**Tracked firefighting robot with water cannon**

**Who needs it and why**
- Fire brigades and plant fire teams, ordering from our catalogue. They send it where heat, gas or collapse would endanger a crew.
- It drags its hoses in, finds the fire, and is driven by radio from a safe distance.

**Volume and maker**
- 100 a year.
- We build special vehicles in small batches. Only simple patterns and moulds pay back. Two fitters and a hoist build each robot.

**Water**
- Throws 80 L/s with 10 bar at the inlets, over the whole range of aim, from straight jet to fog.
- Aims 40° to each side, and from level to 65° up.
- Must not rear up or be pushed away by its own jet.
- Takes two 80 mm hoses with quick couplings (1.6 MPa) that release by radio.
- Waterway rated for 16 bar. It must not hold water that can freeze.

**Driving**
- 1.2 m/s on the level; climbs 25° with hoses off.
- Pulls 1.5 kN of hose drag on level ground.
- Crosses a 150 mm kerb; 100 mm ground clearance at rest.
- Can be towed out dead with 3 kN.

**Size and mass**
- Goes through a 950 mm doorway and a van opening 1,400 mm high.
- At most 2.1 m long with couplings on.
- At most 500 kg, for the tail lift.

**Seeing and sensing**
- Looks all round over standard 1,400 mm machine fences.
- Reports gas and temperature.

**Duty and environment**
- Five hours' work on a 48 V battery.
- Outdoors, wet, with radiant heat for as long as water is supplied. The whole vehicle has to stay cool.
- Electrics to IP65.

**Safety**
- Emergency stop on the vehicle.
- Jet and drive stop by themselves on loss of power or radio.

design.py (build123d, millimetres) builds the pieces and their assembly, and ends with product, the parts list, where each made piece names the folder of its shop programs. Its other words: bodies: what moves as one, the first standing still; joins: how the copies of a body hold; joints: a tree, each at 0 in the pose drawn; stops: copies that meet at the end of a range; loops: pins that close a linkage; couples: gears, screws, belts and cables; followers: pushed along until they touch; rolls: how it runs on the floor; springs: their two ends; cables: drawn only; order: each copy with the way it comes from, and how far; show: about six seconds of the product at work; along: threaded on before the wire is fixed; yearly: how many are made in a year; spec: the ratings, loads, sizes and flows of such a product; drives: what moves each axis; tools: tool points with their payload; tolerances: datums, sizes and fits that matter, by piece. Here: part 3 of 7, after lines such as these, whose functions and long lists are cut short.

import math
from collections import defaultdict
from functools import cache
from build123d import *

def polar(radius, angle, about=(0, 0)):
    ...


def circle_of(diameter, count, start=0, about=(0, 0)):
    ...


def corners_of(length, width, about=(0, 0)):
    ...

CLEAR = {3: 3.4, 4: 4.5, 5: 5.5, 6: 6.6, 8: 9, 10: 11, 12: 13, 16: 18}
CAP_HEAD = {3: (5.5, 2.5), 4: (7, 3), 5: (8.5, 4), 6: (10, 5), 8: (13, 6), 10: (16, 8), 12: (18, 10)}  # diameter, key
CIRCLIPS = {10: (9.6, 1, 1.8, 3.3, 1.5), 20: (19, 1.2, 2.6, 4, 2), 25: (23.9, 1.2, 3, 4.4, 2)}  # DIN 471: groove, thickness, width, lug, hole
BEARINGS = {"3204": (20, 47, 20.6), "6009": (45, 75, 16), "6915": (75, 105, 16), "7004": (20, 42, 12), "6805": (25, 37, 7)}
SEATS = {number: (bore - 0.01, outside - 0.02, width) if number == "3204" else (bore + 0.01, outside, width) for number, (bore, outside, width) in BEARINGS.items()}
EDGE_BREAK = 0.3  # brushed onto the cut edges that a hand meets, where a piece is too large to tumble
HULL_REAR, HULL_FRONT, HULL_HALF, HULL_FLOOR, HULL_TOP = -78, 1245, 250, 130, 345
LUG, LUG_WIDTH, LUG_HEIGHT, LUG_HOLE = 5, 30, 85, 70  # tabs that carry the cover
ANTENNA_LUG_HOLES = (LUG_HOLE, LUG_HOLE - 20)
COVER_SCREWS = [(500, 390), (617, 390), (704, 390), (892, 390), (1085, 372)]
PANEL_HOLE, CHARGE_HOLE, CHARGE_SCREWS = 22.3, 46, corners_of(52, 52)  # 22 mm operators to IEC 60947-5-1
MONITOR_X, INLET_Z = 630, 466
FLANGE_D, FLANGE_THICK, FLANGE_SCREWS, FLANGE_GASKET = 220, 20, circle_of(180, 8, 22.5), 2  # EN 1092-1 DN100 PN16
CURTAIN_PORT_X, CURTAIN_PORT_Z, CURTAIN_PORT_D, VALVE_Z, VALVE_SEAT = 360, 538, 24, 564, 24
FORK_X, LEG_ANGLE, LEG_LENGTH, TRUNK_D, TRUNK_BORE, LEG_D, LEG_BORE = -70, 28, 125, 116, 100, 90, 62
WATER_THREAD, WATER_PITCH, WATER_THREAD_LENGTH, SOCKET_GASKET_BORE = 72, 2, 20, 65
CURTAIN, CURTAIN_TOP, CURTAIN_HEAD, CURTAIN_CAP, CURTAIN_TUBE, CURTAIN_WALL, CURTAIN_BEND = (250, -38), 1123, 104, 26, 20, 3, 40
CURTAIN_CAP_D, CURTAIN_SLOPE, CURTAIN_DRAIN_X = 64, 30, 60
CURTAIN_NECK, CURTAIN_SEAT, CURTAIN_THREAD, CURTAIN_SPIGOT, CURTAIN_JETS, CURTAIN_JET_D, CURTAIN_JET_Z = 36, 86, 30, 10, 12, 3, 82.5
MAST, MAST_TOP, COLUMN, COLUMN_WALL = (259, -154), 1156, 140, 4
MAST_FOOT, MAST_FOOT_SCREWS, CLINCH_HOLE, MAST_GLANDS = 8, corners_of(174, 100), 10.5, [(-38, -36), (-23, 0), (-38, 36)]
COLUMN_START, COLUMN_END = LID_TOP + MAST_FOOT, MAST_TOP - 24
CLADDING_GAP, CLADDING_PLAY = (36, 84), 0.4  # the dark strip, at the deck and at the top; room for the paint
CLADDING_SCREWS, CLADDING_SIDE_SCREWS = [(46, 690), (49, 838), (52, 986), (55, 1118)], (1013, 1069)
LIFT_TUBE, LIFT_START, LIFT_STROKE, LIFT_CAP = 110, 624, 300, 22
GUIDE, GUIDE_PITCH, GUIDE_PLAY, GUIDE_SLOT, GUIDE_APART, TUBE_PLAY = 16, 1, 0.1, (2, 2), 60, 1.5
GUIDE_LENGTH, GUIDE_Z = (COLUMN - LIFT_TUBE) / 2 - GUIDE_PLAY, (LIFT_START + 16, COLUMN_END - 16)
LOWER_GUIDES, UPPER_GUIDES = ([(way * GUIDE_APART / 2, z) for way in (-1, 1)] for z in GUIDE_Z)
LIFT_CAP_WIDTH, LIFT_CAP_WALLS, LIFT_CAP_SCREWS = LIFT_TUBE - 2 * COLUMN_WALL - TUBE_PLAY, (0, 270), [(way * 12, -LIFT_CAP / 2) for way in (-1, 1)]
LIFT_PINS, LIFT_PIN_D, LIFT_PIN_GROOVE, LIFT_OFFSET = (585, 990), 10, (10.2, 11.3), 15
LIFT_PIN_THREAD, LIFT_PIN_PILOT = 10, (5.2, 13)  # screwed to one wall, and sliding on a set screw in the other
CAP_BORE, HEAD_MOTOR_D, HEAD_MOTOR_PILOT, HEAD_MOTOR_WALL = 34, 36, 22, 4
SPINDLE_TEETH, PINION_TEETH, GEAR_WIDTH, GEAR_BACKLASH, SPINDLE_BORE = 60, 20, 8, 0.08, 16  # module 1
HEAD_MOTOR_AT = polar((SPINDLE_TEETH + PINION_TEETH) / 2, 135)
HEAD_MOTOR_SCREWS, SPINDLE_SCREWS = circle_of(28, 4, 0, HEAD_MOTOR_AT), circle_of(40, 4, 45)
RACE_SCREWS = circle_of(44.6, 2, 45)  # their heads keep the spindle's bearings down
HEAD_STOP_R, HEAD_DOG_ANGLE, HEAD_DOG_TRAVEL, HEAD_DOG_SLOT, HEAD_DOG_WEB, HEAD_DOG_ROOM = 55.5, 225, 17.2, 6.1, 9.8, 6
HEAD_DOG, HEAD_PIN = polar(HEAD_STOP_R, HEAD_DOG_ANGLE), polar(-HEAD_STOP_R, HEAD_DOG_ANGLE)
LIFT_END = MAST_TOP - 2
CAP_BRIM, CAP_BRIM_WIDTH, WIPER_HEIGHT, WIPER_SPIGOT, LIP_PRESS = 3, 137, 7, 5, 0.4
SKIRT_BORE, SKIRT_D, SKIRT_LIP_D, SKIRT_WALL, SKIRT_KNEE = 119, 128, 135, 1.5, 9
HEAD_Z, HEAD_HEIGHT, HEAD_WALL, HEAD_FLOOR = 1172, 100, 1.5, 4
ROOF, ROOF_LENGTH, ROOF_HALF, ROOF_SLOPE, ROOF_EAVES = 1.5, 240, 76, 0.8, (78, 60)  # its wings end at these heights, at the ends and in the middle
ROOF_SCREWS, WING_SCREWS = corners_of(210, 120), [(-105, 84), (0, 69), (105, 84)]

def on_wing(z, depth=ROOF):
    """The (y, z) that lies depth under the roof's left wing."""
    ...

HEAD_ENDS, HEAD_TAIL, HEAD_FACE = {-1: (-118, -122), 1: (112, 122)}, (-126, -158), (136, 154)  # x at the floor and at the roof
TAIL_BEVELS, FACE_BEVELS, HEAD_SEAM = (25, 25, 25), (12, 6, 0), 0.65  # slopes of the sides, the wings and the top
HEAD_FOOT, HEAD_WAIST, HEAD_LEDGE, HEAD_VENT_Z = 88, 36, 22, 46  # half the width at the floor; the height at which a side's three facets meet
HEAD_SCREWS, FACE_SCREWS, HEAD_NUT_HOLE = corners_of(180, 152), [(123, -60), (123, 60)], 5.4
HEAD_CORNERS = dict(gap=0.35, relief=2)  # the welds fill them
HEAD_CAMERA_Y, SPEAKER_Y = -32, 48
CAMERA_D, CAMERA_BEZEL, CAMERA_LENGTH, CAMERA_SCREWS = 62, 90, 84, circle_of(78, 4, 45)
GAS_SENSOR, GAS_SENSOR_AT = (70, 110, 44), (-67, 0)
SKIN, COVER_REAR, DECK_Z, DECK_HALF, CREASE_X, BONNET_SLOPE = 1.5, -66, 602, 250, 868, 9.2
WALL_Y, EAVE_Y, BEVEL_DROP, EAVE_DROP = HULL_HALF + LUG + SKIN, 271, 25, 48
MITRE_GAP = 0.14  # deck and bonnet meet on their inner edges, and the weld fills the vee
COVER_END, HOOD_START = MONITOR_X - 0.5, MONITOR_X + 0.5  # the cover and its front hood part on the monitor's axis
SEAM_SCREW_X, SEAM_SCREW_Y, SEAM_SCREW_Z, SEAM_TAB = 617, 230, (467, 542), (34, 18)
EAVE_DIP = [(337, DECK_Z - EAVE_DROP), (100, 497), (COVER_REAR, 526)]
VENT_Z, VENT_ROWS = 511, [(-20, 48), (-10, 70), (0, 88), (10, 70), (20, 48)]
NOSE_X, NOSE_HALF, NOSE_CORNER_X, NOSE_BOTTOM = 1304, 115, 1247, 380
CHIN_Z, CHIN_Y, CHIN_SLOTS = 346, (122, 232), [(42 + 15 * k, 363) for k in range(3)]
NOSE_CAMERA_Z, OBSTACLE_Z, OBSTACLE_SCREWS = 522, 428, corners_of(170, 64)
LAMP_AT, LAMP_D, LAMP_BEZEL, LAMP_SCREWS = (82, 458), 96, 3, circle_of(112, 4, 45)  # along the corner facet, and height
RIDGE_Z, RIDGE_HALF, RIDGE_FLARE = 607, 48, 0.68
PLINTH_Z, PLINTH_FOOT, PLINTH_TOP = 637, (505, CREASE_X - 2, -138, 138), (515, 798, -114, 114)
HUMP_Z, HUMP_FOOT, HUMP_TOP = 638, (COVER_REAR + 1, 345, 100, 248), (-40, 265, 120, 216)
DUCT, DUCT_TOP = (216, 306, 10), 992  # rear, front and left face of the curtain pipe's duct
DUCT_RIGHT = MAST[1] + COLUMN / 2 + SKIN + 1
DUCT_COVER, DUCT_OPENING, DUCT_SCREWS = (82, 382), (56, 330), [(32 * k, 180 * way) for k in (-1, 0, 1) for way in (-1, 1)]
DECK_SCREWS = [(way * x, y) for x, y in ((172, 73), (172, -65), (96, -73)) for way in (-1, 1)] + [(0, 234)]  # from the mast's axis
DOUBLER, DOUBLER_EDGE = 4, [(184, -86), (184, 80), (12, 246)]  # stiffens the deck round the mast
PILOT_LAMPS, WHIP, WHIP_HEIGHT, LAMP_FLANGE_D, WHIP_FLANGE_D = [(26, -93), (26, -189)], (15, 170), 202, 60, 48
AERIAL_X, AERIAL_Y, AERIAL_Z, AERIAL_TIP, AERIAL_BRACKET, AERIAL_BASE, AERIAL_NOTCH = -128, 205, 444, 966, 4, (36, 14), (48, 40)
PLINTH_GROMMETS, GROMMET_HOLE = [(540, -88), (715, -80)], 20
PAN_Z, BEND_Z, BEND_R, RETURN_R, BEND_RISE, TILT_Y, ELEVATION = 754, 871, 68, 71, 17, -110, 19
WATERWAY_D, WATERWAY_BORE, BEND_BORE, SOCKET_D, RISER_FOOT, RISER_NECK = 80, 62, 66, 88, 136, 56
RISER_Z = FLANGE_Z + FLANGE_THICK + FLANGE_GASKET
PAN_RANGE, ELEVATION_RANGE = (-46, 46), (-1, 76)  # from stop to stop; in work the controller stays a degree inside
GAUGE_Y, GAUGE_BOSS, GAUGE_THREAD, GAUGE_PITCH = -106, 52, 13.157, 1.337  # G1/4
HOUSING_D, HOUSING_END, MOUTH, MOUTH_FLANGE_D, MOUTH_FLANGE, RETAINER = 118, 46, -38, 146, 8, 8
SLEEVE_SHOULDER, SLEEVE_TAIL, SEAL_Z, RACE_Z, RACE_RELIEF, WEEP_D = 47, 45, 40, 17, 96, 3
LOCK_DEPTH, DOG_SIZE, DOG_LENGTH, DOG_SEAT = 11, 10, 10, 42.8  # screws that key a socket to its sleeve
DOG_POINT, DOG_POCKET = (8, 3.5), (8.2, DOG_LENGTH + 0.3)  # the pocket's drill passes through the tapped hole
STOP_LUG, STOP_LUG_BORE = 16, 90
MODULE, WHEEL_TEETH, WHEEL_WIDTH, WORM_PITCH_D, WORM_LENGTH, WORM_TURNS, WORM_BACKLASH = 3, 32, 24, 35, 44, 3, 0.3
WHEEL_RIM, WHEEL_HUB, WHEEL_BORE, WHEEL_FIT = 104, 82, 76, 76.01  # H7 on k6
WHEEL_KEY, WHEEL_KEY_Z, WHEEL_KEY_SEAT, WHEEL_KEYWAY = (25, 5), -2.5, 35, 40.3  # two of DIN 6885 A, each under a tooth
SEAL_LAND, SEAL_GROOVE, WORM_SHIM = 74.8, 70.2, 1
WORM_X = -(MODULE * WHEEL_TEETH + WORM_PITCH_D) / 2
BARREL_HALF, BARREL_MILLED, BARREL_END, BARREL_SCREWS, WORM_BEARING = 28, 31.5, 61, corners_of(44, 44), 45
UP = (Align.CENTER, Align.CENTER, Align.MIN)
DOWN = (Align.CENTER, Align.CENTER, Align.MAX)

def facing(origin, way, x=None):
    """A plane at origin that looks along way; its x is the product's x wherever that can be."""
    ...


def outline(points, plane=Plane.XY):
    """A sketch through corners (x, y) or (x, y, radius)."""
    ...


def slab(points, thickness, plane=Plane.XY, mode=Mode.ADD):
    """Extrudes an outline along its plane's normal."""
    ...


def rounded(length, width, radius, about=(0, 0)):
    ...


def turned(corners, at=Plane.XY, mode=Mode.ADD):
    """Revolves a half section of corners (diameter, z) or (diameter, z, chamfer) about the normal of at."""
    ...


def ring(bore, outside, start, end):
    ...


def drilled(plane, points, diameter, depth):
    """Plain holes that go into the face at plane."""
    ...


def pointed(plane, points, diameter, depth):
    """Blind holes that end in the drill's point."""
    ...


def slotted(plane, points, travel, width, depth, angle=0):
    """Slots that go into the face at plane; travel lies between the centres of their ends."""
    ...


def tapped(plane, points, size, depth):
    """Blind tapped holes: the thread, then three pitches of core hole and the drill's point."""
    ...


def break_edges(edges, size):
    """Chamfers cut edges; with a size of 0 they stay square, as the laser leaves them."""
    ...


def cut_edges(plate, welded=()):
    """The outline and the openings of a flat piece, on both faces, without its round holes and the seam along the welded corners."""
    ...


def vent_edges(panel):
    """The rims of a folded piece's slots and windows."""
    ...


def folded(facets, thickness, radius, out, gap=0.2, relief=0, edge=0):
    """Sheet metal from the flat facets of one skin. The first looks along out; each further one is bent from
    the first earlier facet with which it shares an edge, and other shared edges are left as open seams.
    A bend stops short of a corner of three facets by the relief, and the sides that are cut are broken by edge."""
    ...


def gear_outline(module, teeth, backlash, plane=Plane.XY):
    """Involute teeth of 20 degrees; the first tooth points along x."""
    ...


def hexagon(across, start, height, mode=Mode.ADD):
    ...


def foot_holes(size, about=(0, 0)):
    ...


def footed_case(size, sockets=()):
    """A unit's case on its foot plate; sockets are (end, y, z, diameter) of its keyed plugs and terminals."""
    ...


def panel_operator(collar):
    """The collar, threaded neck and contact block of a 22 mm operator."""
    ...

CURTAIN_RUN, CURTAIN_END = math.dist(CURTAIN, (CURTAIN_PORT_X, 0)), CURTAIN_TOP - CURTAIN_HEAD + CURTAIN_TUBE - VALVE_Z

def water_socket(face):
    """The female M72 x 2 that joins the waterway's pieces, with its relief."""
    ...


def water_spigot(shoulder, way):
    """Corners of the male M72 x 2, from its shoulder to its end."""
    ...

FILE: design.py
@cache
def make_curtain_pipe():
    """Starts in the valve along x and rises at the curtain head."""
    with BuildPart() as pipe:
        with BuildLine(Plane.XZ):
            FilletPolyline((VALVE_SEAT, 0), (CURTAIN_RUN, 0), (CURTAIN_RUN, CURTAIN_END), radius=CURTAIN_BEND)
        with BuildSketch(Plane.YZ.offset(VALVE_SEAT)):
            Circle(CURTAIN_TUBE / 2)
            Circle(CURTAIN_TUBE / 2 - CURTAIN_WALL, mode=Mode.SUBTRACT)
        sweep()
        drilled(facing((CURTAIN_DRAIN_X, 0, -CURTAIN_TUBE / 2), (0, 0, -1)), [(0, 0)], CURTAIN_JET_D, CURTAIN_WALL + 1)  # empties it when the curtain is shut
    return pipe.part


@cache
def make_curtain_head():
    seat, relief = CURTAIN_SEAT, CURTAIN_THREAD - 2.4
    with BuildPart() as head:
        bore = [(0, seat + 4.5), (18.5, seat - 1), (18.5, 22), (CURTAIN_TUBE, 22), (CURTAIN_TUBE, 0)]
        spigot = [(relief, seat), (relief, seat + 3), (CURTAIN_THREAD, seat + 3), (CURTAIN_THREAD, seat + CURTAIN_SPIGOT, 1), (0, seat + CURTAIN_SPIGOT)]
        turned([*bore, (44, 0, 4), (44, seat - 18), (CURTAIN_NECK, seat - 12), (CURTAIN_NECK, seat), *spigot])
        for angle in range(0, 360, 360 // CURTAIN_JETS):
            drilled(wall_of(CURTAIN_NECK, angle), [(0, CURTAIN_JET_Z)], CURTAIN_JET_D, 10)
    return head.part


@cache
def make_curtain_cap():
    """The jets strike its hollow cone and spread into a sheet, which falls over the vehicle like an umbrella."""
    rim, floor = CURTAIN_HEAD - CURTAIN_CAP, CURTAIN_SEAT + CURTAIN_SPIGOT + 1
    crown = CURTAIN_CAP_D - 1 - 2 * (CURTAIN_SEAT - rim) / math.tan(math.radians(CURTAIN_SLOPE))
    with BuildPart() as cap:
        socket = [(0, floor + 3), (CURTAIN_THREAD - 1.5, floor + 3), (CURTAIN_THREAD - 1.5, floor), (CURTAIN_THREAD, floor), (CURTAIN_THREAD, CURTAIN_SEAT)]
        turned([*socket, (crown, CURTAIN_SEAT), (CURTAIN_CAP_D - 1, rim), (CURTAIN_CAP_D, rim), (CURTAIN_CAP_D, CURTAIN_HEAD, 2), (0, CURTAIN_HEAD)])
    return cap.part


# ---------------------------------------------------------------- mast and sensor head


def wall_of(width, angle):
    """One outer face of an upright square tube; its y is the height."""
    return Plane((*polar(width / 2, angle), 0), (*polar(1, angle + 90), 0), (*polar(1, angle), 0))


def countersunk(plane, points, size, depth):
    with Locations(plane), Locations(*points):
        Cylinder(CLEAR[size] / 2, depth, align=DOWN, mode=Mode.SUBTRACT)
        Cone(0, 1.12 * size, 1.12 * size, align=DOWN, mode=Mode.SUBTRACT)


def square_tube(width, start, end):
    slab(rounded(width, width, 2), end - start, Plane.XY.offset(start))
    slab(corners_of(width - 2 * COLUMN_WALL, width - 2 * COLUMN_WALL), end - start, Plane.XY.offset(start), Mode.SUBTRACT)


@cache
def make_mast_foot():
    with BuildPart() as foot:
        slab(rounded(204, COLUMN, 8), MAST_FOOT)
        slab(rounded(110, 110, 10), MAST_FOOT, mode=Mode.SUBTRACT)
        slab(corners_of(10, COLUMN / 2, (0, -COLUMN / 2)), MAST_FOOT, mode=Mode.SUBTRACT)  # drains the column
        drilled(Plane.XY.offset(MAST_FOOT), MAST_FOOT_SCREWS, CLEAR[8], MAST_FOOT)
    return foot.part


def guide_and_pin_holes(width, guides, pin_z):
    for angle in (0, 90, 180, 270):
        drilled(wall_of(width, angle), guides, GUIDE, COLUMN_WALL)
    countersunk(wall_of(width, 270), [(LIFT_OFFSET, pin_z)], 5, COLUMN_WALL)
    drilled(wall_of(width, 90), [(-LIFT_OFFSET, pin_z)], 5, COLUMN_WALL)


@cache
def make_mast_column():
    with BuildPart() as column:
        square_tube(COLUMN, COLUMN_START, COLUMN_END)
        guide_and_pin_holes(COLUMN, UPPER_GUIDES, LIFT_PINS[0])
        for angle in (0, 180):
            drilled(wall_of(COLUMN, angle), [(way * y, z) for y, z in CLADDING_SCREWS for way in (-1, 1)], 4, COLUMN_WALL)
            drilled(wall_of(COLUMN, angle + 90), [(0, z) for z in CLADDING_SIDE_SCREWS], 4, COLUMN_WALL)
    return column.part


@cache
def make_mast_cladding(edge=EDGE_BREAK):
    half, (low, high) = COLUMN / 2 + SKIN, [gap / 2 for gap in CLADDING_GAP]
    end = half + CLADDING_PLAY
    side = [(-end, half, DECK_Z), (end, half, DECK_Z), (end, half, MAST_TOP), (-end, half, MAST_TOP)]
    returns = [[(x, half, DECK_Z), (x, half, MAST_TOP), (x, high, MAST_TOP), (x, low, DECK_Z)] for x in (-end, end)]
    with BuildPart() as cladding:
        folded([side, *returns], SKIN, SKIN, out=(0, 1, 0), edge=edge)
        drilled(wall_of(2 * half, 90), [(0, z) for z in CLADDING_SIDE_SCREWS], 5, SKIN)
        for angle, way in ((0, 1), (180, -1)):
            drilled(wall_of(2 * end, angle), [(way * y, z) for y, z in CLADDING_SCREWS], 5, SKIN)
    return cladding.part


@cache
def make_lift_tube():
    with BuildPart() as tube:
        square_tube(LIFT_TUBE, LIFT_START, LIFT_END - CAP_BRIM)
        guide_and_pin_holes(LIFT_TUBE, LOWER_GUIDES, LIFT_PINS[1])
        for angle in LIFT_CAP_WALLS:
            countersunk(wall_of(LIFT_TUBE, angle), [(u, LIFT_END + v) for u, v in LIFT_CAP_SCREWS], 4, COLUMN_WALL)
    return tube.part


def wiper_blank():
    """The wiper, solid: its spigot in the column, and a roof that sheds the water from the lip."""
    spigot, lip = COLUMN - 2 * COLUMN_WALL - 0.1, LIFT_TUBE + 3
    slab(rounded(spigot, spigot, 1), -WIPER_SPIGOT)
    loft([outline(rounded(width, width, 2), Plane.XY.offset(z)).face() for width, z in ((COLUMN, 0), (COLUMN - 1, 2), (lip, WIPER_HEIGHT))], ruled=True)


@cache
def make_mast_wiper():
    bore, lip = COLUMN - 2 * COLUMN_WALL - 6, LIFT_TUBE - 2 * LIP_PRESS
    sections = ((bore + 1, -WIPER_SPIGOT), (bore, 1), (lip, WIPER_HEIGHT - 1.2), (lip, WIPER_HEIGHT))
    with BuildPart() as wiper:
        wiper_blank()
        loft([outline(rounded(width, width, 1.6), Plane.XY.offset(z)).face() for width, z in sections], ruled=True, mode=Mode.SUBTRACT)
    return wiper.part


def guide_plug_blank():
    turned([(0, -GUIDE_LENGTH), (GUIDE, -GUIDE_LENGTH, 0.6), (GUIDE, 0, 0.6), (0, 0)])


@cache
def make_guide_plug():
    with BuildPart() as plug:
        guide_plug_blank()
        Box(GUIDE + 2, *GUIDE_SLOT, align=DOWN, mode=Mode.SUBTRACT)
    return plug.part


def lift_pin(tube):
    (start, end), floor, wall = LIFT_PIN_GROOVE, CIRCLIPS[LIFT_PIN_D][0], tube / 2 - COLUMN_WALL
    groove = [(LIFT_PIN_D, start), (floor, start), (floor, end), (LIFT_PIN_D, end)]
    turned([(0, -wall), (LIFT_PIN_D, -wall, 0.5), *[(d, -z) for d, z in groove[::-1]], *groove, (LIFT_PIN_D, wall - TUBE_PLAY, 0.5), (0, wall - TUBE_PLAY)])
    tapped(facing((0, 0, -wall), (0, 0, -1)), [(0, 0)], 5, LIFT_PIN_THREAD)
    pointed(Plane.XY.offset(wall - TUBE_PLAY), [(0, 0)], *LIFT_PIN_PILOT)


@cache
def make_lower_lift_pin():
    with BuildPart() as pin:
        lift_pin(COLUMN)
    return pin.part


@cache
def make_upper_lift_pin():
    with BuildPart() as pin:
        lift_pin(LIFT_TUBE)
    return pin.part


@cache
def make_lift_actuator():
    length = LIFT_PINS[1] - LIFT_PINS[0]
    with BuildPart() as actuator:
        with BuildSketch(Plane.XY.offset(14)):
            with Locations((-19, 0)):
                SlotCenterToCenter(38, 44)
        extrude(amount=30)
        with Locations((0, 0, 3)):
            Box(20, 20, 26)
        turned([(20.3, 44), (33, 44), (33, length - 32), (36, length - 32), (36, length - 18), (20.3, length - 18)])
        turned([(0, 2), (10, 2), (10, 14), (34, 14), (34, 102, 2), (0, 102)], Plane((-38, 0, 0)))
        Cylinder(LIFT_PIN_D / 2 + 0.1, 30, rotation=(90, 0, 0), mode=Mode.SUBTRACT)
    return actuator.part


@cache
def make_lift_actuator_rod():
    length = LIFT_PINS[1] - LIFT_PINS[0]
    with BuildPart() as rod:
        turned([(0, 44.1), (20, 44.1), (20, length + 12, 2), (0, length + 12)])
        with Locations((0, 0, length)):
            Cylinder(LIFT_PIN_D / 2 + 0.1, 30, rotation=(90, 0, 0), mode=Mode.SUBTRACT)
    return rod.part


@cache
def make_lift_cap():
    _, seat, ring_width = SEATS["6805"]
    with BuildPart() as cap:
        slab(rounded(LIFT_CAP_WIDTH, LIFT_CAP_WIDTH, 3, (TUBE_PLAY / 2, -TUBE_PLAY / 2)), -LIFT_CAP)
        slab(rounded(CAP_BRIM_WIDTH, CAP_BRIM_WIDTH, 30), -CAP_BRIM)
        slotted(Plane.XY, [HEAD_DOG], HEAD_DOG_TRAVEL, HEAD_DOG_SLOT, LIFT_CAP, HEAD_DOG_ANGLE + 90)
        with Locations(wall_of(2 * (HEAD_STOP_R - HEAD_DOG_ROOM), HEAD_DOG_ANGLE)), Locations((0, -HEAD_DOG_WEB)):
            Box(LIFT_CAP_WIDTH, LIFT_CAP, 30, align=(Align.CENTER, Align.MAX, Align.MIN), mode=Mode.SUBTRACT)  # for the dog's nut
        turned([(0, 0), (seat + 1, 0), (seat, -0.5), (seat, -2 * ring_width), (CAP_BORE, -2 * ring_width), (CAP_BORE, -LIFT_CAP), (0, -LIFT_CAP)], mode=Mode.SUBTRACT)
        drilled(Plane.XY, [HEAD_MOTOR_AT], HEAD_MOTOR_PILOT + 0.1, LIFT_CAP)
        drilled(Plane.XY.offset(-HEAD_MOTOR_WALL), [HEAD_MOTOR_AT], HEAD_MOTOR_D + 1, LIFT_CAP)
        countersunk(Plane.XY, HEAD_MOTOR_SCREWS, 3, 4)
        tapped(Plane.XY, RACE_SCREWS, 5, 10)
        for angle in LIFT_CAP_WALLS:
            tapped(wall_of(LIFT_CAP_WIDTH + TUBE_PLAY, angle), LIFT_CAP_SCREWS, 4, 10)
    return cap.part


@cache
def make_shoulder_screw():
    with BuildPart() as screw:
        turned([(0, -9.5), (5, -9.5, 0.4), (5, -2.4), (3.86, -2.4), (3.86, 0), (6, 0), (6, 10), (10, 10), (10, 14.5, 0.4), (0, 14.5)])
        hexagon(3, 12, 3, Mode.SUBTRACT)
    return screw.part


@cache
def make_head_spindle():
    seat, _, width = SEATS["6805"]
    top, groove = HEAD_Z - HEAD_FLOOR - LIFT_END, -2 * width - 0.1
    with BuildPart() as spindle:
        clip = [(seat, groove - 1.3), (23.9, groove - 1.3), (23.9, groove), (seat, groove)]
        turned([(0, -19), (seat, -19, 0.8), *clip, (seat, 0), (28, 0), (28, top - GEAR_WIDTH), (0, top - GEAR_WIDTH)])
        extrude(gear_outline(1, SPINDLE_TEETH, GEAR_BACKLASH, Plane.XY.offset(top - GEAR_WIDTH)), amount=GEAR_WIDTH, dir=(0, 0, 1))
        drilled(Plane.XY.offset(top), [(0, 0)], SPINDLE_BORE, top + 19)
        drilled(Plane.XY.offset(top), SPINDLE_SCREWS, 4, GEAR_WIDTH)
    return spindle.part


@cache
def make_head_pinion():
    with BuildPart() as pinion:
        extrude(gear_outline(1, PINION_TEETH, GEAR_BACKLASH), amount=GEAR_WIDTH + 2, dir=(0, 0, 1))
        Hole(4)
        slab(corners_of(5, 2, (2.5, 0)), GEAR_WIDTH + 2, mode=Mode.SUBTRACT)
    return pinion.part


@cache
def make_head_motor():
    with BuildPart() as motor:
        turned([(0, -110), (34, -110, 1), (34, -96), (HEAD_MOTOR_D, -96), (HEAD_MOTOR_D, 0, 0.4), (HEAD_MOTOR_PILOT, 0), (HEAD_MOTOR_PILOT, 2.5), (10.1, 2.5), (10.1, -15), (0, -15)])
        drilled(Plane.XY, circle_of(28, 4, 45), 3, 7)
    return motor.part


@cache
def make_head_motor_shaft():
    with BuildPart() as shaft:
        turned([(0, -14.9), (10, -14.9), (10, 7), (7.97, 7), (7.97, 17, 0.5), (0, 17)])
        with Locations((3.9, 0, 12)):
            Box(1.8, 2, 8)
    return shaft.part


def leaning(ends):
    """The plane across the head through an x at the floor and one at the roof."""
    return facing((sum(ends) / 2, 0, HEAD_HEIGHT / 2), (HEAD_HEIGHT, 0, ends[0] - ends[1]), (0, 1, 0))


def head_rim(end, gap=0):
    """The corners of the shell's rear (-1) or front (1) edge: left foot, eave and ridge, then right ridge, eave and foot."""
    (low, high), side = HEAD_ENDS[end], [(HEAD_FOOT, 0), on_wing(ROOF_EAVES[0]), on_wing(HEAD_HEIGHT - ROOF)]
    return [Vector(low + (high - low) * z / HEAD_HEIGHT + end * gap, y, z) for y, z in side + [(-y, z) for y, z in side[::-1]]]


def head_cap(end, plate, bevels):
    """The facets that shut one end of the shell: a plate, and five bevels that slope in to it from the rim."""
    rim, along, normals = head_rim(end, HEAD_SEAM), Vector(end, 0, 0), [Vector(0, 0, 1)]
    for a, b, angle in zip(rim, rim[1:], bevels + bevels[-2::-1]):
        inward = Vector(1, 0, 0).cross(b - a).normalized()
        normals.append((b - a).cross(along + inward * math.tan(math.radians(angle))))
    creases = [a.cross(b) for a, b in zip(normals, normals[1:] + normals[:1])]
    corners = [spot + way * ((plate.origin - spot).dot(plate.z_dir) / way.dot(plate.z_dir)) for spot, way in zip(rim, creases)]
    return [corners, *[[corners[k], corners[k + 1], rim[k + 1], rim[k]] for k in range(5)]]


def head_ledge(a, b, inward):
    """A flange on the floor, folded in from the edge between a and b."""
    along, reach = (b - a).normalized() * HEAD_LEDGE / 2, Vector(inward) * HEAD_LEDGE
    return [a, b, b - along + reach, a + along + reach]


def head_cheek(end, side):
    """The corners of a vented side facet (middle of the eave, its end, foot, waist), and its plane."""
    middle, rims = Vector(0, side * on_wing(ROOF_EAVES[1])[0], ROOF_EAVES[1]), {way: head_rim(way)[::side] for way in (-1, 1)}
    out = {way: (eave - middle).cross(foot - middle) * (way * side) for way, (foot, eave, *_) in rims.items()}
    crease = out[-1].cross(out[1])
    level = lambda z: middle + crease * ((z - middle.Z) / crease.Z)
    return [middle, rims[end][1], rims[end][0], level(HEAD_WAIST)], facing(level(HEAD_VENT_Z), out[end], (-side, 0, 0))


FACE_PLANE = leaning(HEAD_FACE)
ROOF_SEATS = [Plane((x, y, HEAD_HEIGHT)) for x, y in ROOF_SCREWS]
ROOF_SEATS += [facing((x, side * on_wing(z, 0)[0], z), (0, side, ROOF_SLOPE)) for side in (-1, 1) for x, z in WING_SCREWS]


@cache
def make_head_shell(edge=EDGE_BREAK):
    rear, front = head_rim(-1), head_rim(1)
    facets = [[rear[2], rear[3], front[3], front[2]]]
    for side in (-1, 1):
        behind, ahead = (head_cheek(end, side)[0] for end in (-1, 1))
        wing = [rear[::side][2], front[::side][2], ahead[1], ahead[0], behind[1]]
        facets += [wing, behind, ahead, [behind[2], behind[3], ahead[2]], head_ledge(behind[2], ahead[2], (0, -side, 0))]
    with BuildPart() as shell:
        folded(facets, HEAD_WALL, HEAD_WALL, out=(0, 0, 1), edge=edge, **HEAD_CORNERS)
        drilled(Plane.XY.offset(HEAD_WALL), HEAD_SCREWS, HEAD_NUT_HOLE, HEAD_WALL)
        for seat in ROOF_SEATS:
            drilled(seat.offset(-ROOF), [(0, 0)], HEAD_NUT_HOLE, HEAD_WALL)
        for end in (-1, 1):
            for side in (-1, 1):  # the gas sensors breathe here
                way = -end * side
                slotted(head_cheek(end, side)[1], [(way * (32 + 8 * k), 0) for k in range(8)], 18.5, 3.5, HEAD_WALL, 90 + 25 * way)
        break_edges(vent_edges(shell.part), edge)
    return shell.part


@cache
def make_head_tail():
    with BuildPart() as tail:
        folded(head_cap(-1, leaning(HEAD_TAIL), TAIL_BEVELS), HEAD_WALL, HEAD_WALL, out=(-1, 0, 0), **HEAD_CORNERS)
    return tail.part


@cache
def make_head_roof(edge=EDGE_BREAK):
    end, (high, low) = ROOF_LENGTH / 2, ROOF_EAVES
    facets = [[(x, y, HEAD_HEIGHT) for x, y in corners_of(ROOF_LENGTH, 2 * ROOF_HALF)]]
    wing = [(-end, HEAD_HEIGHT), (end, HEAD_HEIGHT), (end, high), (0, low), (-end, high)]
    facets += [[(x, side * on_wing(z, 0)[0], z) for x, z in wing] for side in (-1, 1)]
    with BuildPart() as roof:
        folded(facets, ROOF, ROOF, out=(0, 0, 1), edge=edge)
        for seat in ROOF_SEATS:
            drilled(seat, [(0, 0)], 5, ROOF)
    return roof.part

@cache
def make_head_face():
    facets = head_cap(1, FACE_PLANE, FACE_BEVELS)
    with BuildPart() as face:
        folded([*facets, head_ledge(facets[0][0], facets[0][-1], (-1, 0, 0))], HEAD_WALL, HEAD_WALL, out=(1, 0, 0), **HEAD_CORNERS)
        drilled(Plane.XY.offset(HEAD_WALL), FACE_SCREWS, HEAD_NUT_HOLE, HEAD_WALL)
        drilled(FACE_PLANE, [(HEAD_CAMERA_Y, 0)], CAMERA_D + 1, HEAD_WALL)
        drilled(FACE_PLANE, [(HEAD_CAMERA_Y + u, v) for u, v in CAMERA_SCREWS], HEAD_NUT_HOLE, HEAD_WALL)
        grille = [(SPEAKER_Y, 0), *circle_of(18, 6, 0, (SPEAKER_Y, 0)), *circle_of(35, 12, 15, (SPEAKER_Y, 0)), *circle_of(52, 18, 0, (SPEAKER_Y, 0))]
        drilled(FACE_PLANE, grille, 4, HEAD_WALL)
    return face.part


@cache
def make_head_floor():
    with BuildPart() as floor:
        slab([(-122, -84, 14), (134, -84, 16), (134, 84, 16), (-122, 84, 14)], HEAD_FLOOR)
        top = Plane.XY.offset(HEAD_FLOOR)
        drilled(top, [(0, 0)], GROMMET_HOLE, HEAD_FLOOR)
        drilled(top, SPINDLE_SCREWS + HEAD_SCREWS + FACE_SCREWS, CLEAR[4], HEAD_FLOOR)
        drilled(top, foot_holes(GAS_SENSOR, GAS_SENSOR_AT), 4, HEAD_FLOOR)
        drilled(top, [HEAD_PIN], 5, HEAD_FLOOR)
    return floor.part


def skirt_outside():
    """Corners from the head's floor down to the edge of the lip."""
    return [(SKIRT_D - 0.4, 0), (SKIRT_D, -SKIRT_KNEE), (SKIRT_LIP_D, LIFT_END - LIP_PRESS - HEAD_Z + HEAD_FLOOR)]


@cache
def make_head_skirt():
    top, *lower = skirt_outside()
    with BuildPart() as skirt:
        inside = [(d - 2 * SKIRT_WALL, z) for d, z in [*lower[::-1], (top[0], -2)]]
        turned([top, *lower, *inside, (SKIRT_BORE, -2), (SKIRT_BORE, 0)])
    return skirt.part


@cache
def make_cable_bush():
    with BuildPart() as bush:
        turned([(14, 0.2 - HEAD_FLOOR), (GROMMET_HOLE + 0.6, 0.2 - HEAD_FLOOR, 0.8), (GROMMET_HOLE + 0.6, 0), (24, 0), (24, 2), (14, 2, 1)])
    return bush.part


@cache
def make_camera():
    with BuildPart() as camera:
        turned([(0, -CAMERA_LENGTH), (14, -CAMERA_LENGTH), (14, 12 - CAMERA_LENGTH), (CAMERA_D, 12 - CAMERA_LENGTH, 3), (CAMERA_D, 0),
                (CAMERA_BEZEL, 0), (CAMERA_BEZEL, 6, 1), (68, 6), (66, 10), (60, 10), (52, 3), (52, -1), (0, -1)])
        drilled(Plane.XY.offset(6), CAMERA_SCREWS, CLEAR[4], 6)
    return camera.part


@cache
def make_camera_window():
    with BuildPart() as window:
        turned([(0, -1), (52, -1), (52, 2), (26, 2), (20, 4), (0, 4)])
    return window.part


@cache
def make_gas_sensor():
    with BuildPart() as sensor:
        footed_case(GAS_SENSOR, [(1, -40, 30, 12), (1, 40, 30, 12)])
        with Locations((0, 0, GAS_SENSOR[2])), GridLocations(32, 34, 2, 3):
            Cylinder(10, 16, align=UP)
    return sensor.part


@cache
def make_alarm_speaker():
    with BuildPart() as speaker:
        turned([(0, 6), (56, 0), (62, 0), (62, 4), (32, 16), (32, 26), (0, 26)])
    return speaker.part


@cache
def make_head_clinch_nut():
    with BuildPart() as nut:
        turned([(4, -0.9), (HEAD_NUT_HOLE, -0.9), (HEAD_NUT_HOLE, 0), (7.9, 0), (7.9, 2), (4, 2)])
    return nut.part


# ---------------------------------------------------------------- cover


def on_bonnet(x, y, depth=0):
    """The point at x and y that lies depth under the bonnet's top, square to it."""
    slope = math.radians(BONNET_SLOPE)
    return (x, y, DECK_Z - (x - CREASE_X) * math.tan(slope) - depth / math.cos(slope))


def mitre_x(depth):
    return CREASE_X - depth * math.tan(math.radians(BONNET_SLOPE / 2))


def nose_x(y):
    return NOSE_X - (NOSE_X - NOSE_CORNER_X) * max(abs(y) - NOSE_HALF, 0) / (WALL_Y - NOSE_HALF)


def under_bevel(y):
    """How far the underside of the shoulder's bevel lies under the deck's top."""
    slope = BEVEL_DROP / (EAVE_Y - DECK_HALF)
    return (y - DECK_HALF) * slope + SKIN * math.hypot(1, slope) + 0.1


def nose_corner(side):
    """The corner facet's outer face: x runs outward along it, with the sign of side, and y is the height."""
    along = Vector(NOSE_CORNER_X - NOSE_X, side * (WALL_Y - NOSE_HALF)).normalized() * side
    return Plane((NOSE_X, side * NOSE_HALF, 0), along, along.cross(Vector(0, 0, 1)))


NOSE_FACE = Plane.YZ.offset(NOSE_X)
DUCT_BACK = facing((DUCT[0], (DUCT[2] + DUCT_RIGHT) / 2, (DECK_Z + DUCT_TOP) / 2), (-1, 0, 0))


def deck_sheet(rear, front, eave, edge):
    """A length of deck with its shoulders and eaves; front gives the x of its front edge at a depth."""
    facets = [[(rear, -DECK_HALF, DECK_Z), (front(0), -DECK_HALF, DECK_Z), (front(0), DECK_HALF, DECK_Z), (rear, DECK_HALF, DECK_Z)]]
    for side in (-1, 1):
        y = side * EAVE_Y
        shoulder = [(front(BEVEL_DROP), y, DECK_Z - BEVEL_DROP), (rear, y, DECK_Z - BEVEL_DROP)]
        facets.append([(rear, side * DECK_HALF, DECK_Z), (front(0), side * DECK_HALF, DECK_Z), *shoulder])
        facets.append([*shoulder[::-1], (front(EAVE_DROP), y, DECK_Z - EAVE_DROP), *[(x, y, z) for x, z in eave]])
    folded(facets, SKIN, SKIN, out=(0, 0, 1), edge=edge)
    slab(rounded(FLANGE_D + 6, FLANGE_D + 6, 20, (MONITOR_X, 0)), -SKIN, Plane.XY.offset(DECK_Z), Mode.SUBTRACT)


@cache
def make_deck_panel(edge=EDGE_BREAK):
    with BuildPart() as deck:
        deck_sheet(COVER_REAR, lambda depth: COVER_END, EAVE_DIP, edge)
        top = Plane.XY.offset(DECK_Z)
        slab(rounded(COLUMN + 2, COLUMN + 2, 2, MAST), -SKIN, top, Mode.SUBTRACT)
        drilled(top, [CURTAIN, WHIP], 40, SKIN)
        drilled(top, PILOT_LAMPS, PANEL_HOLE, SKIN)
        drilled(Plane((*MAST, DECK_Z)), DECK_SCREWS, 5, SKIN)
        drilled(top, [(SEAM_SCREW_X, side * SEAM_SCREW_Y) for side in (-1, 1)], 6.5, SKIN)
    return deck.part


@cache
def make_deck_doubler():
    with BuildPart() as doubler:
        slab([(x, y, 10) for x, y in DOUBLER_EDGE] + [(-x, y, 10) for x, y in DOUBLER_EDGE[::-1]], DOUBLER)
        slab(rounded(COLUMN + 4, COLUMN + 4, 3), DOUBLER, mode=Mode.SUBTRACT)
        drilled(Plane.XY.offset(DOUBLER), [Vector(CURTAIN) - MAST], 40, DOUBLER)
        drilled(Plane.XY.offset(DOUBLER), DECK_SCREWS, 4, DOUBLER)
    return doubler.part


@cache
def make_hood_deck(edge=EDGE_BREAK):
    with BuildPart() as deck:
        deck_sheet(HOOD_START, lambda depth: mitre_x(depth) - MITRE_GAP, [(HOOD_START, DECK_Z - EAVE_DROP)], edge)
    return deck.part


@cache
def make_bonnet_panel(edge=EDGE_BREAK):
    rear = lambda y, depth: on_bonnet(mitre_x(depth) + MITRE_GAP, y, depth)
    front = lambda y, depth: on_bonnet(nose_x(y), y, depth)
    bay = [front(NOSE_HALF, 0), front(60, 0), on_bonnet(NOSE_X - 180, 60)]  # for the nose camera, under the ridge
    facets = [[rear(-DECK_HALF, 0), front(-DECK_HALF, 0), *[(x, -y, z) for x, y, z in bay], *bay[::-1], front(DECK_HALF, 0), rear(DECK_HALF, 0)]]
    for side in (-1, 1):
        lines = [(side * DECK_HALF, 0), (side * EAVE_Y, BEVEL_DROP), (side * EAVE_Y, EAVE_DROP)]
        facets += [[rear(*a), front(*a), front(*b), rear(*b)] for a, b in zip(lines, lines[1:])]
    with BuildPart() as bonnet:
        folded(facets, SKIN, SKIN, out=(0, 0, 1), edge=edge)
    return bonnet.part


def side_openings(way):
    """The half of the vent and the screw holes that lie behind (-1) or ahead of (1) the seam."""
    with BuildSketch() as vent:
        for rise, length in VENT_ROWS:
            with Locations(*[(MONITOR_X + way * (10 + length * part), VENT_Z + rise) for part in (0.25, 0.75)]):
                SlotOverall(length / 2 - 4, 4.5)
    extrude(vent.sketch, amount=SKIN, mode=Mode.SUBTRACT)
    screws = COVER_SCREWS + [(SEAM_SCREW_X, z) for z in SEAM_SCREW_Z]
    drilled(Plane.XY.offset(SKIN), [(x, z) for x, z in screws if (x - MONITOR_X) * way > 0], 6.5, SKIN)


@cache
def make_cover_side(edge=EDGE_BREAK):
    top, rear = DECK_Z - under_bevel(WALL_Y), COVER_REAR + SKIN
    with BuildPart() as side:
        slab([(rear, HULL_TOP), (COVER_END, HULL_TOP), (COVER_END, top), (rear, top)], SKIN)
        side_openings(-1)
        break_edges(cut_edges(side.part, welded=[(COVER_END, top), (rear, top)]), edge)
    return side.part


@cache
def make_hood_side(edge=EDGE_BREAK):
    depth, front = under_bevel(WALL_Y), NOSE_CORNER_X - 1.7
    with BuildPart() as side:
        top = [on_bonnet(front, 0, depth)[::2], (mitre_x(depth), DECK_Z - depth), (HOOD_START, DECK_Z - depth)]
        slab([(HOOD_START, HULL_TOP), (front - 30, HULL_TOP), (front, NOSE_BOTTOM), *top], SKIN)
        side_openings(1)
        break_edges(cut_edges(side.part, welded=top), edge)
    return side.part


@cache
def make_seam_tab():
    length, width = SEAM_TAB
    with BuildPart() as tab:
        slab(rounded(length, width, 4, ((length - width) / 2, 0)), LUG)
        drilled(Plane.XY.offset(LUG), [(0, 0)], 5, LUG)
    return tab.part


@cache
def make_rear_panel(edge=EDGE_BREAK):
    eave, slot = EAVE_Y - SKIN - 0.1, TRUNK_D / 2 + 4
    half = [(slot, INLET_Z + slot, slot - 1), (slot, HULL_TOP + 3), (WALL_Y, HULL_TOP + 3), (WALL_Y, EAVE_DIP[-1][1]), (eave, EAVE_DIP[-1][1]),
            (eave, DECK_Z - under_bevel(eave) - 0.2), (DECK_HALF - 1, DECK_Z - SKIN)]
    with BuildPart() as panel:
        slab(half + [(-c[0], *c[1:]) for c in half[::-1]], SKIN)
        face = Plane.XY.offset(SKIN)
        drilled(face, [(side * AERIAL_Y, HULL_TOP + height) for side in (-1, 1) for height in ANTENNA_LUG_HOLES], 6.5, SKIN)
        for side in (-1, 1):
            slab(rounded(AERIAL_NOTCH[0], 2 * AERIAL_NOTCH[1], 4, (side * AERIAL_Y, HULL_TOP)), SKIN, mode=Mode.SUBTRACT)
        drilled(face, [(side * (AERIAL_Y - 45), HULL_TOP + 45) for side in (-1, 1)], GROMMET_HOLE, SKIN)
        break_edges(cut_edges(panel.part), edge)
    return panel.part


@cache
def make_nose_panel(edge=EDGE_BREAK):
    under = lambda y, depth: on_bonnet(nose_x(y), y, depth)
    eave, brow = EAVE_Y - SKIN - 0.1, NOSE_CAMERA_Z + 48
    half = [(NOSE_X, NOSE_HALF, NOSE_BOTTOM), under(NOSE_HALF, SKIN + 0.1), under(54, SKIN + 0.1), (NOSE_X, 44, brow)]
    facets = [half + [(x, -y, z) for x, y, z in half[::-1]]]
    corner = [*half[:2], under(DECK_HALF - 1, SKIN + 0.1), under(eave, under_bevel(eave) + 0.2), under(eave, EAVE_DROP), under(WALL_Y, EAVE_DROP), (NOSE_CORNER_X, WALL_Y, NOSE_BOTTOM)]
    inner, outer = CHIN_Y
    corner += [(nose_x(y), y, z) for y, z in ((outer, NOSE_BOTTOM), (outer, CHIN_Z), (inner + 6, CHIN_Z), (inner, NOSE_BOTTOM))]
    facets += [[(x, side * y, z) for x, y, z in corner] for side in (-1, 1)]
    with BuildPart() as nose:
        folded(facets, SKIN, SKIN, out=(1, 0, 0), edge=edge)
        drilled(NOSE_FACE, [(0, NOSE_CAMERA_Z)], CAMERA_D + 1, SKIN)
        drilled(NOSE_FACE, [(u, NOSE_CAMERA_Z + v) for u, v in CAMERA_SCREWS] + [(u, OBSTACLE_Z + v) for u, v in OBSTACLE_SCREWS], CLEAR[4], SKIN)
        drilled(NOSE_FACE, [(0, OBSTACLE_Z)], 24, SKIN)
        for side in (-1, 1):
            lamp = Vector(side * LAMP_AT[0], LAMP_AT[1])
            drilled(nose_corner(side), [lamp], LAMP_D, SKIN)
            drilled(nose_corner(side), [lamp + p for p in LAMP_SCREWS], CLEAR[4], SKIN)
            slotted(nose_corner(side), [(side * u, z) for u, z in CHIN_SLOTS], 16, 4.5, SKIN, 90 - 15 * side)
        break_edges(vent_edges(nose.part), edge)
    return nose.part


@cache
def make_lamp_bezel():
    with BuildPart() as bezel:
        slab([(-76, -66, 5), (66, -66, 5), (66, 52, 5), (28, 76, 5), (-76, 44, 5)], LAMP_BEZEL)
        drilled(Plane.XY.offset(LAMP_BEZEL), [(0, 0)], LAMP_D, LAMP_BEZEL)
        drilled(Plane.XY.offset(LAMP_BEZEL), LAMP_SCREWS, CLEAR[4], LAMP_BEZEL)
    return bezel.part


@cache
def make_headlamp():
    with BuildPart() as lamp:
        turned([(LAMP_D - 2, 0), (122, 0), (122, -8), (102, -8), (102, -48, 8), (14, -48), (14, -58), (0, -58), (0, -28), (78, -28), (78, -24)])
        drilled(Plane.XY, LAMP_SCREWS, 4, 8)
    return lamp.part


@cache
def make_headlamp_lens():
    with BuildPart() as lens:
        turned(ring(0, 78, -28, -25))
        with Locations((0, 0, -25)), Locations((0, 0), *circle_of(48, 6)):
            Cone(10, 6, 3, align=UP)
    return lens.part


@cache
def make_obstacle_sensor():
    with BuildPart() as sensor:
        slab(rounded(186, 80, 6), 6)
        Cylinder(10, 22, align=DOWN)
        for y in (-50, 50):
            turned([(0, 6), (34, 6), (34, 10, 1), (26, 10), (26, 8), (0, 8)], Plane((y, 0, 0)))
        drilled(Plane.XY.offset(6), OBSTACLE_SCREWS, CLEAR[4], 6)
    return sensor.part


def ridge_foot(x, side):
    z = on_bonnet(x, 0)[2] + SKIN * RIDGE_FLARE / math.hypot(1, RIDGE_FLARE)  # it stands on its inner edge
    return (x, side * (RIDGE_HALF + RIDGE_FLARE * (RIDGE_Z - z)), z)


@cache
def make_nose_ridge(edge=EDGE_BREAK):
    start, end = CREASE_X + 24, NOSE_X + SKIN
    top = lambda x, side: (x, side * RIDGE_HALF, RIDGE_Z)
    facets = [[top(start, -1), top(end, -1), top(end, 1), top(start, 1)]]
    facets += [[top(start, side), top(end, side), ridge_foot(end, side), ridge_foot(start, side)] for side in (-1, 1)]
    facets.append([top(end, -1), top(end, 1), ridge_foot(end, 1), ridge_foot(end, -1)])
    with BuildPart() as ridge:
        folded(facets, SKIN, SKIN, out=(0, 0, 1), edge=edge)
        drilled(NOSE_FACE.offset(SKIN), [(0, NOSE_CAMERA_Z)], CAMERA_BEZEL + 2, SKIN)
    return ridge.part


def hood(foot, top, z, edge, sides=range(4)):
    """A top with sloping sides (rear, right, front, left), which stands on the deck; foot and top are (x0, x1, y0, y1)."""
    rim = lambda box, z: [(box[0], box[2], z), (box[1], box[2], z), (box[1], box[3], z), (box[0], box[3], z)]
    run = max(abs(a - b) for a, b in zip(foot, top))  # the flattest side touches with its inner edge
    upper, lower = rim(top, z), rim(foot, DECK_Z + SKIN * run / math.hypot(run, z - DECK_Z - SKIN))
    folded([upper, *[[upper[k - 1], upper[k], lower[k], lower[k - 1]] for k in sides]], SKIN, SKIN, out=(0, 0, 1), edge=edge)


def plinth_half(limit, seam, sides, edge):
    hood(*[(limit(x0, seam), limit(x1, seam), y0, y1) for x0, x1, y0, y1 in (PLINTH_FOOT, PLINTH_TOP)], PLINTH_Z, edge, sides)
    drilled(Plane.XY.offset(PLINTH_Z), [(MONITOR_X, 0)], 100, SKIN)
    drilled(Plane.XY.offset(PLINTH_Z), [limit(PLINTH_GROMMETS)], GROMMET_HOLE, SKIN)


@cache
def make_rear_plinth(edge=EDGE_BREAK):
    with BuildPart() as plinth:
        plinth_half(min, COVER_END, (0, 1, 3), edge)
    return plinth.part


@cache
def make_front_plinth(edge=EDGE_BREAK):
    with BuildPart() as plinth:
        plinth_half(max, HOOD_START, (1, 2, 3), edge)
    return plinth.part


@cache
def make_rear_hump(edge=EDGE_BREAK):
    with BuildPart() as hump:
        hood(HUMP_FOOT, HUMP_TOP, HUMP_Z, edge)
        drilled(Plane.XY.offset(HUMP_Z), [WHIP], PANEL_HOLE, SKIN)
    return hump.part


@cache
def make_curtain_duct(edge=EDGE_BREAK):
    (rear, front, left), right = DUCT, DUCT_RIGHT
    facets = [[(rear, left, DECK_Z), (front, left, DECK_Z), (front, left, DUCT_TOP), (rear, left, DUCT_TOP)]]
    facets += [[(x, left, DECK_Z), (x, left, DUCT_TOP), (x, right, DUCT_TOP), (x, right, DECK_Z)] for x in (rear, front)]
    facets.append([(rear, left, DUCT_TOP), (front, left, DUCT_TOP), (front, right, DUCT_TOP), (rear, right, DUCT_TOP)])
    with BuildPart() as duct:
        folded(facets, SKIN, SKIN, out=(0, 1, 0), edge=edge)
        drilled(Plane.XY.offset(DUCT_TOP), [CURTAIN], CURTAIN_TUBE + 2, SKIN)
        slab(rounded(*DUCT_OPENING, 8), -SKIN, DUCT_BACK, Mode.SUBTRACT)
        drilled(DUCT_BACK, DUCT_SCREWS, CLEAR[4], SKIN)
        with BuildSketch(Plane.XZ.offset(-left)):
            with Locations(((rear + front) / 2, DUCT_TOP - 50)), GridLocations(0, 13, 1, 5):
                SlotOverall(50, 6)
        extrude(amount=SKIN, mode=Mode.SUBTRACT)
        break_edges(vent_edges(duct.part), edge)
    return duct.part


@cache
def make_duct_cover(edge=EDGE_BREAK):
    with BuildPart() as cover:
        slab(rounded(*DUCT_COVER, 3), SKIN)
        drilled(Plane.XY.offset(SKIN), DUCT_SCREWS, 5, SKIN)
        break_edges(cut_edges(cover.part), edge)
    return cover.part


@cache
def make_deck_flange(bore, outside):
    with BuildPart() as flange:
        turned([(bore, 0), (outside, 0), (outside, 2, 1), (bore, 2)])
    return flange.part


@cache
def make_pilot_lamp():
    with BuildPart() as lamp:
        panel_operator(5)
        turned([(0, 5), (27, 5), (27, 24), (0, 24)])
        fillet(lamp.edges().group_by(Axis.Z)[-1], 12)
    return lamp.part


@cache
def make_whip_antenna():
    with BuildPart() as whip:
        coil = [(3, 110), (6, 112), (6, 140), (3, 142)]
        turned([(0, -14), (22, -14), (22, 0), (28, 0), (28, 4), (22, 5), (22, 44), (9, 58), (8, 78), (3, 82), *coil, (3, WHIP_HEIGHT), (0, WHIP_HEIGHT)])
    return whip.part


@cache
def make_rod_antenna():
    foot, top = AERIAL_BASE[1], AERIAL_TIP - AERIAL_Z
    with BuildPart() as rod:
        cap = [(19, top - 20), (23, top - 20), (23, top, 2), (0, top)]
        turned([(0, -14), (22, -14), (22, foot), (26, foot), (26, foot + 3, 1), (17, foot + 3), (17, foot + 80), (21, foot + 80), (21, foot + 104), (19, foot + 104), *cap])
    return rod.part


@cache
def make_antenna_base():
    width, height = AERIAL_BASE
    with BuildPart() as base:
        slab(rounded(width, width, 3), height)
        with Locations((0, 0, height)), Locations(*corners_of(width - 10, width - 10)):
            Cylinder(2.8, 2, align=UP)  # the screws of its lid
        Hole(11)
    return base.part


@cache
def make_antenna_bracket():
    reach, drop, half = COVER_REAR - AERIAL_X, AERIAL_Z - HULL_TOP - LUG_HOLE, 22
    shelf = [(0, -half, 0), (0, half, 0), (-reach - 12, half, 0), (-reach - 22, 12, 0), (-reach - 22, -12, 0), (-reach - 12, -half, 0)]
    with BuildPart() as bracket:
        folded([shelf, [(0, -half, 0), (0, half, 0), (0, half, -drop - 30), (0, -half, -drop - 30)]], AERIAL_BRACKET, 6, out=(0, 0, 1))
        drilled(Plane.XY, [(-reach, 0)], PANEL_HOLE, AERIAL_BRACKET)
        drilled(Plane.YZ, [(0, HULL_TOP + height - AERIAL_Z) for height in ANTENNA_LUG_HOLES], 6, AERIAL_BRACKET)
    return bracket.part


@cache
def make_grommet():
    with BuildPart() as grommet:
        turned([(14, -SKIN - 2), (25, -SKIN - 2, 1), (25, -SKIN), (GROMMET_HOLE, -SKIN), (GROMMET_HOLE, 0), (26, 0), (26, 3, 1.5), (14, 3)])
    return grommet.part


# ---------------------------------------------------------------- monitor swivels

RISER_TOP = PAN_Z - SLEEVE_SHOULDER - RISER_Z
WORM_ENDS = {way: Plane((WORM_X, way * BARREL_END, 0), (1, 0, 0), (0, way, 0)) for way in (-1, 1)}
BARREL_BACK = Plane((WORM_X - BARREL_HALF, 0, 0), (0, -1, 0), (-1, 0, 0))
BEND_START = BEND_Z - BEND_R - PAN_Z
RETURN_START, RETURN_END = MOUTH - RETAINER - 2, -BEND_R - TILT_Y
GAUGE_SEAT = facing((-2 * RETURN_R, 0, GAUGE_Y - TILT_Y), (*polar(1, BEND_RISE - 90), 0), (0, 0, 1)).offset(GAUGE_BOSS)
RISER_FACE, SLEEVE_FACE = Plane.XY.offset(RISER_TOP), facing((0, 0, SLEEVE_SHOULDER), (0, 0, -1))
PAN_LUG = facing((0, 0, MOUTH - RETAINER), (0, 0, -1), (-1, 0, 0))
TILT_LUG = facing((0, 0, HOUSING_END), (0, 0, 1), (*polar(1, 180 - sum(ELEVATION_RANGE) / 2), 0))
# Water that passes a pressure seal leaves by a weep hole, ahead of the bearing
RELIEF_Z = RACE_Z + BEARINGS["6915"][2] + 1
PAN_WEEP = facing((HOUSING_D / 2, 0, RELIEF_Z - WEEP_D / 2 - 0.1), (1, 0, 0))
TILT_WEEP = Plane((*polar(RACE_RELIEF / 2 - WEEP_D, 90 + BEND_RISE), -RELIEF_Z))


def lock_screw_seat(face):
    """The set screw that locks a threaded socket lies on its x side."""
    return Plane(face.from_local_coords((SOCKET_D / 2, 0, -LOCK_DEPTH)), face.z_dir, face.x_dir)


def dog_seats(face):
    """Two opposite dog screws carry a swivel's torque past its thread. The thread may bottom at any angle: the sleeve is first pulled tight
    in its socket, its pockets are then drilled through the socket's tapped holes, and the two stay a pair."""
    return [Plane(face.from_local_coords((0, way * DOG_SEAT, -LOCK_DEPTH)), face.z_dir, face.y_dir * way) for way in (-1, 1)]


def dog_holes(face):
    for seat in dog_seats(face):
        slab(corners_of(2 * LOCK_DEPTH, SOCKET_D / 2), 2, seat, Mode.SUBTRACT)
        drilled(seat, [(0, 0)], DOG_SIZE, 10)


@cache
def make_dog_screw():
    (head, key), (tip, reach) = CAP_HEAD[DOG_SIZE], DOG_POINT
    with BuildPart() as screw:
        dog = [(0, -DOG_LENGTH), (tip, -DOG_LENGTH, 0.4), (tip, reach - DOG_LENGTH), (DOG_SIZE, reach - DOG_LENGTH)]
        turned([*dog, (DOG_SIZE, 0), (head, 0), (head, DOG_SIZE, 1), (0, DOG_SIZE)])
        hexagon(key, DOG_SIZE / 2, DOG_SIZE, Mode.SUBTRACT)
    return screw.part


def stop_lug(plane, limits):
    """A sector about the plane's x; at each end of the range the head of one dog screw lies against it."""
    half = 90 - (limits[1] - limits[0]) / 2
    apex = (CAP_HEAD[DOG_SIZE][0] / 2 / math.sin(math.radians(half)), 0)
    with BuildSketch(plane) as lug:
        Circle(HOUSING_D / 2)
        Circle(STOP_LUG_BORE / 2, mode=Mode.SUBTRACT)
        add(outline([apex, polar(HOUSING_D, -half, apex), polar(HOUSING_D, half, apex)]), mode=Mode.INTERSECT)
    extrude(lug.sketch, amount=STOP_LUG, dir=plane.z_dir)


@cache
def make_riser():
    with BuildPart() as riser:
        turned([(108, 0), (FLANGE_D, 0, 1), (FLANGE_D, FLANGE_THICK, 1), (RISER_FOOT, FLANGE_THICK), (SOCKET_D, RISER_NECK), (SOCKET_D, RISER_TOP, 1), (WATERWAY_BORE, RISER_TOP), (WATERWAY_BORE, RISER_NECK)])
        water_socket(RISER_FACE)
        drilled(Plane.XY.offset(FLANGE_THICK), FLANGE_SCREWS, CLEAR[16], FLANGE_THICK)
        dog_holes(RISER_FACE)
    return riser.part


WHEEL_KEY_SEATS = [facing((way * WHEEL_KEY_SEAT, 0, WHEEL_KEY_Z), (way, 0, 0), (0, 0, 1)) for way in (1, -1)]


@cache
def make_swivel_sleeve():
    """The hollow journal of a swivel; the worm wheel is keyed on between its collar and the bearing at its tail."""
    with BuildPart() as sleeve:
        sleeve_journal()
        for seat in WHEEL_KEY_SEATS:
            slotted(seat.offset(WHEEL_KEY[1]), [(0, 0)], WHEEL_KEY[0] - WHEEL_KEY[1], WHEEL_KEY[1], WHEEL_KEY[1])
        for seat in dog_seats(SLEEVE_FACE):
            drilled(seat, [(0, 0)], *DOG_POCKET)
    return sleeve.part


def sleeve_journal():
    (seat, _, width), land, groove = SEATS["6915"], SEAL_LAND, SEAL_GROOVE
    half = [(seat, RACE_Z + width), (land, RACE_Z + width + 1), (land, SEAL_Z - 2), (groove, SEAL_Z - 2), (groove, SEAL_Z + 2), (land, SEAL_Z + 2)]
    tail = [(WATERWAY_BORE, -SLEEVE_TAIL), (land, -SLEEVE_TAIL, 1), *[(d, -z) for d, z in half[::-1]]]
    middle = [(seat, 0.5 - RACE_Z), (WHEEL_FIT, 0.5 - RACE_Z), (WHEEL_FIT, WHEEL_WIDTH / 2), (WHEEL_HUB, WHEEL_WIDTH / 2), (WHEEL_HUB, RACE_Z), (seat, RACE_Z)]
    turned([*tail, *middle, *half, (land, SLEEVE_SHOULDER), *water_spigot(SLEEVE_SHOULDER, 1), (WATERWAY_BORE, SLEEVE_SHOULDER + WATER_THREAD_LENGTH)])
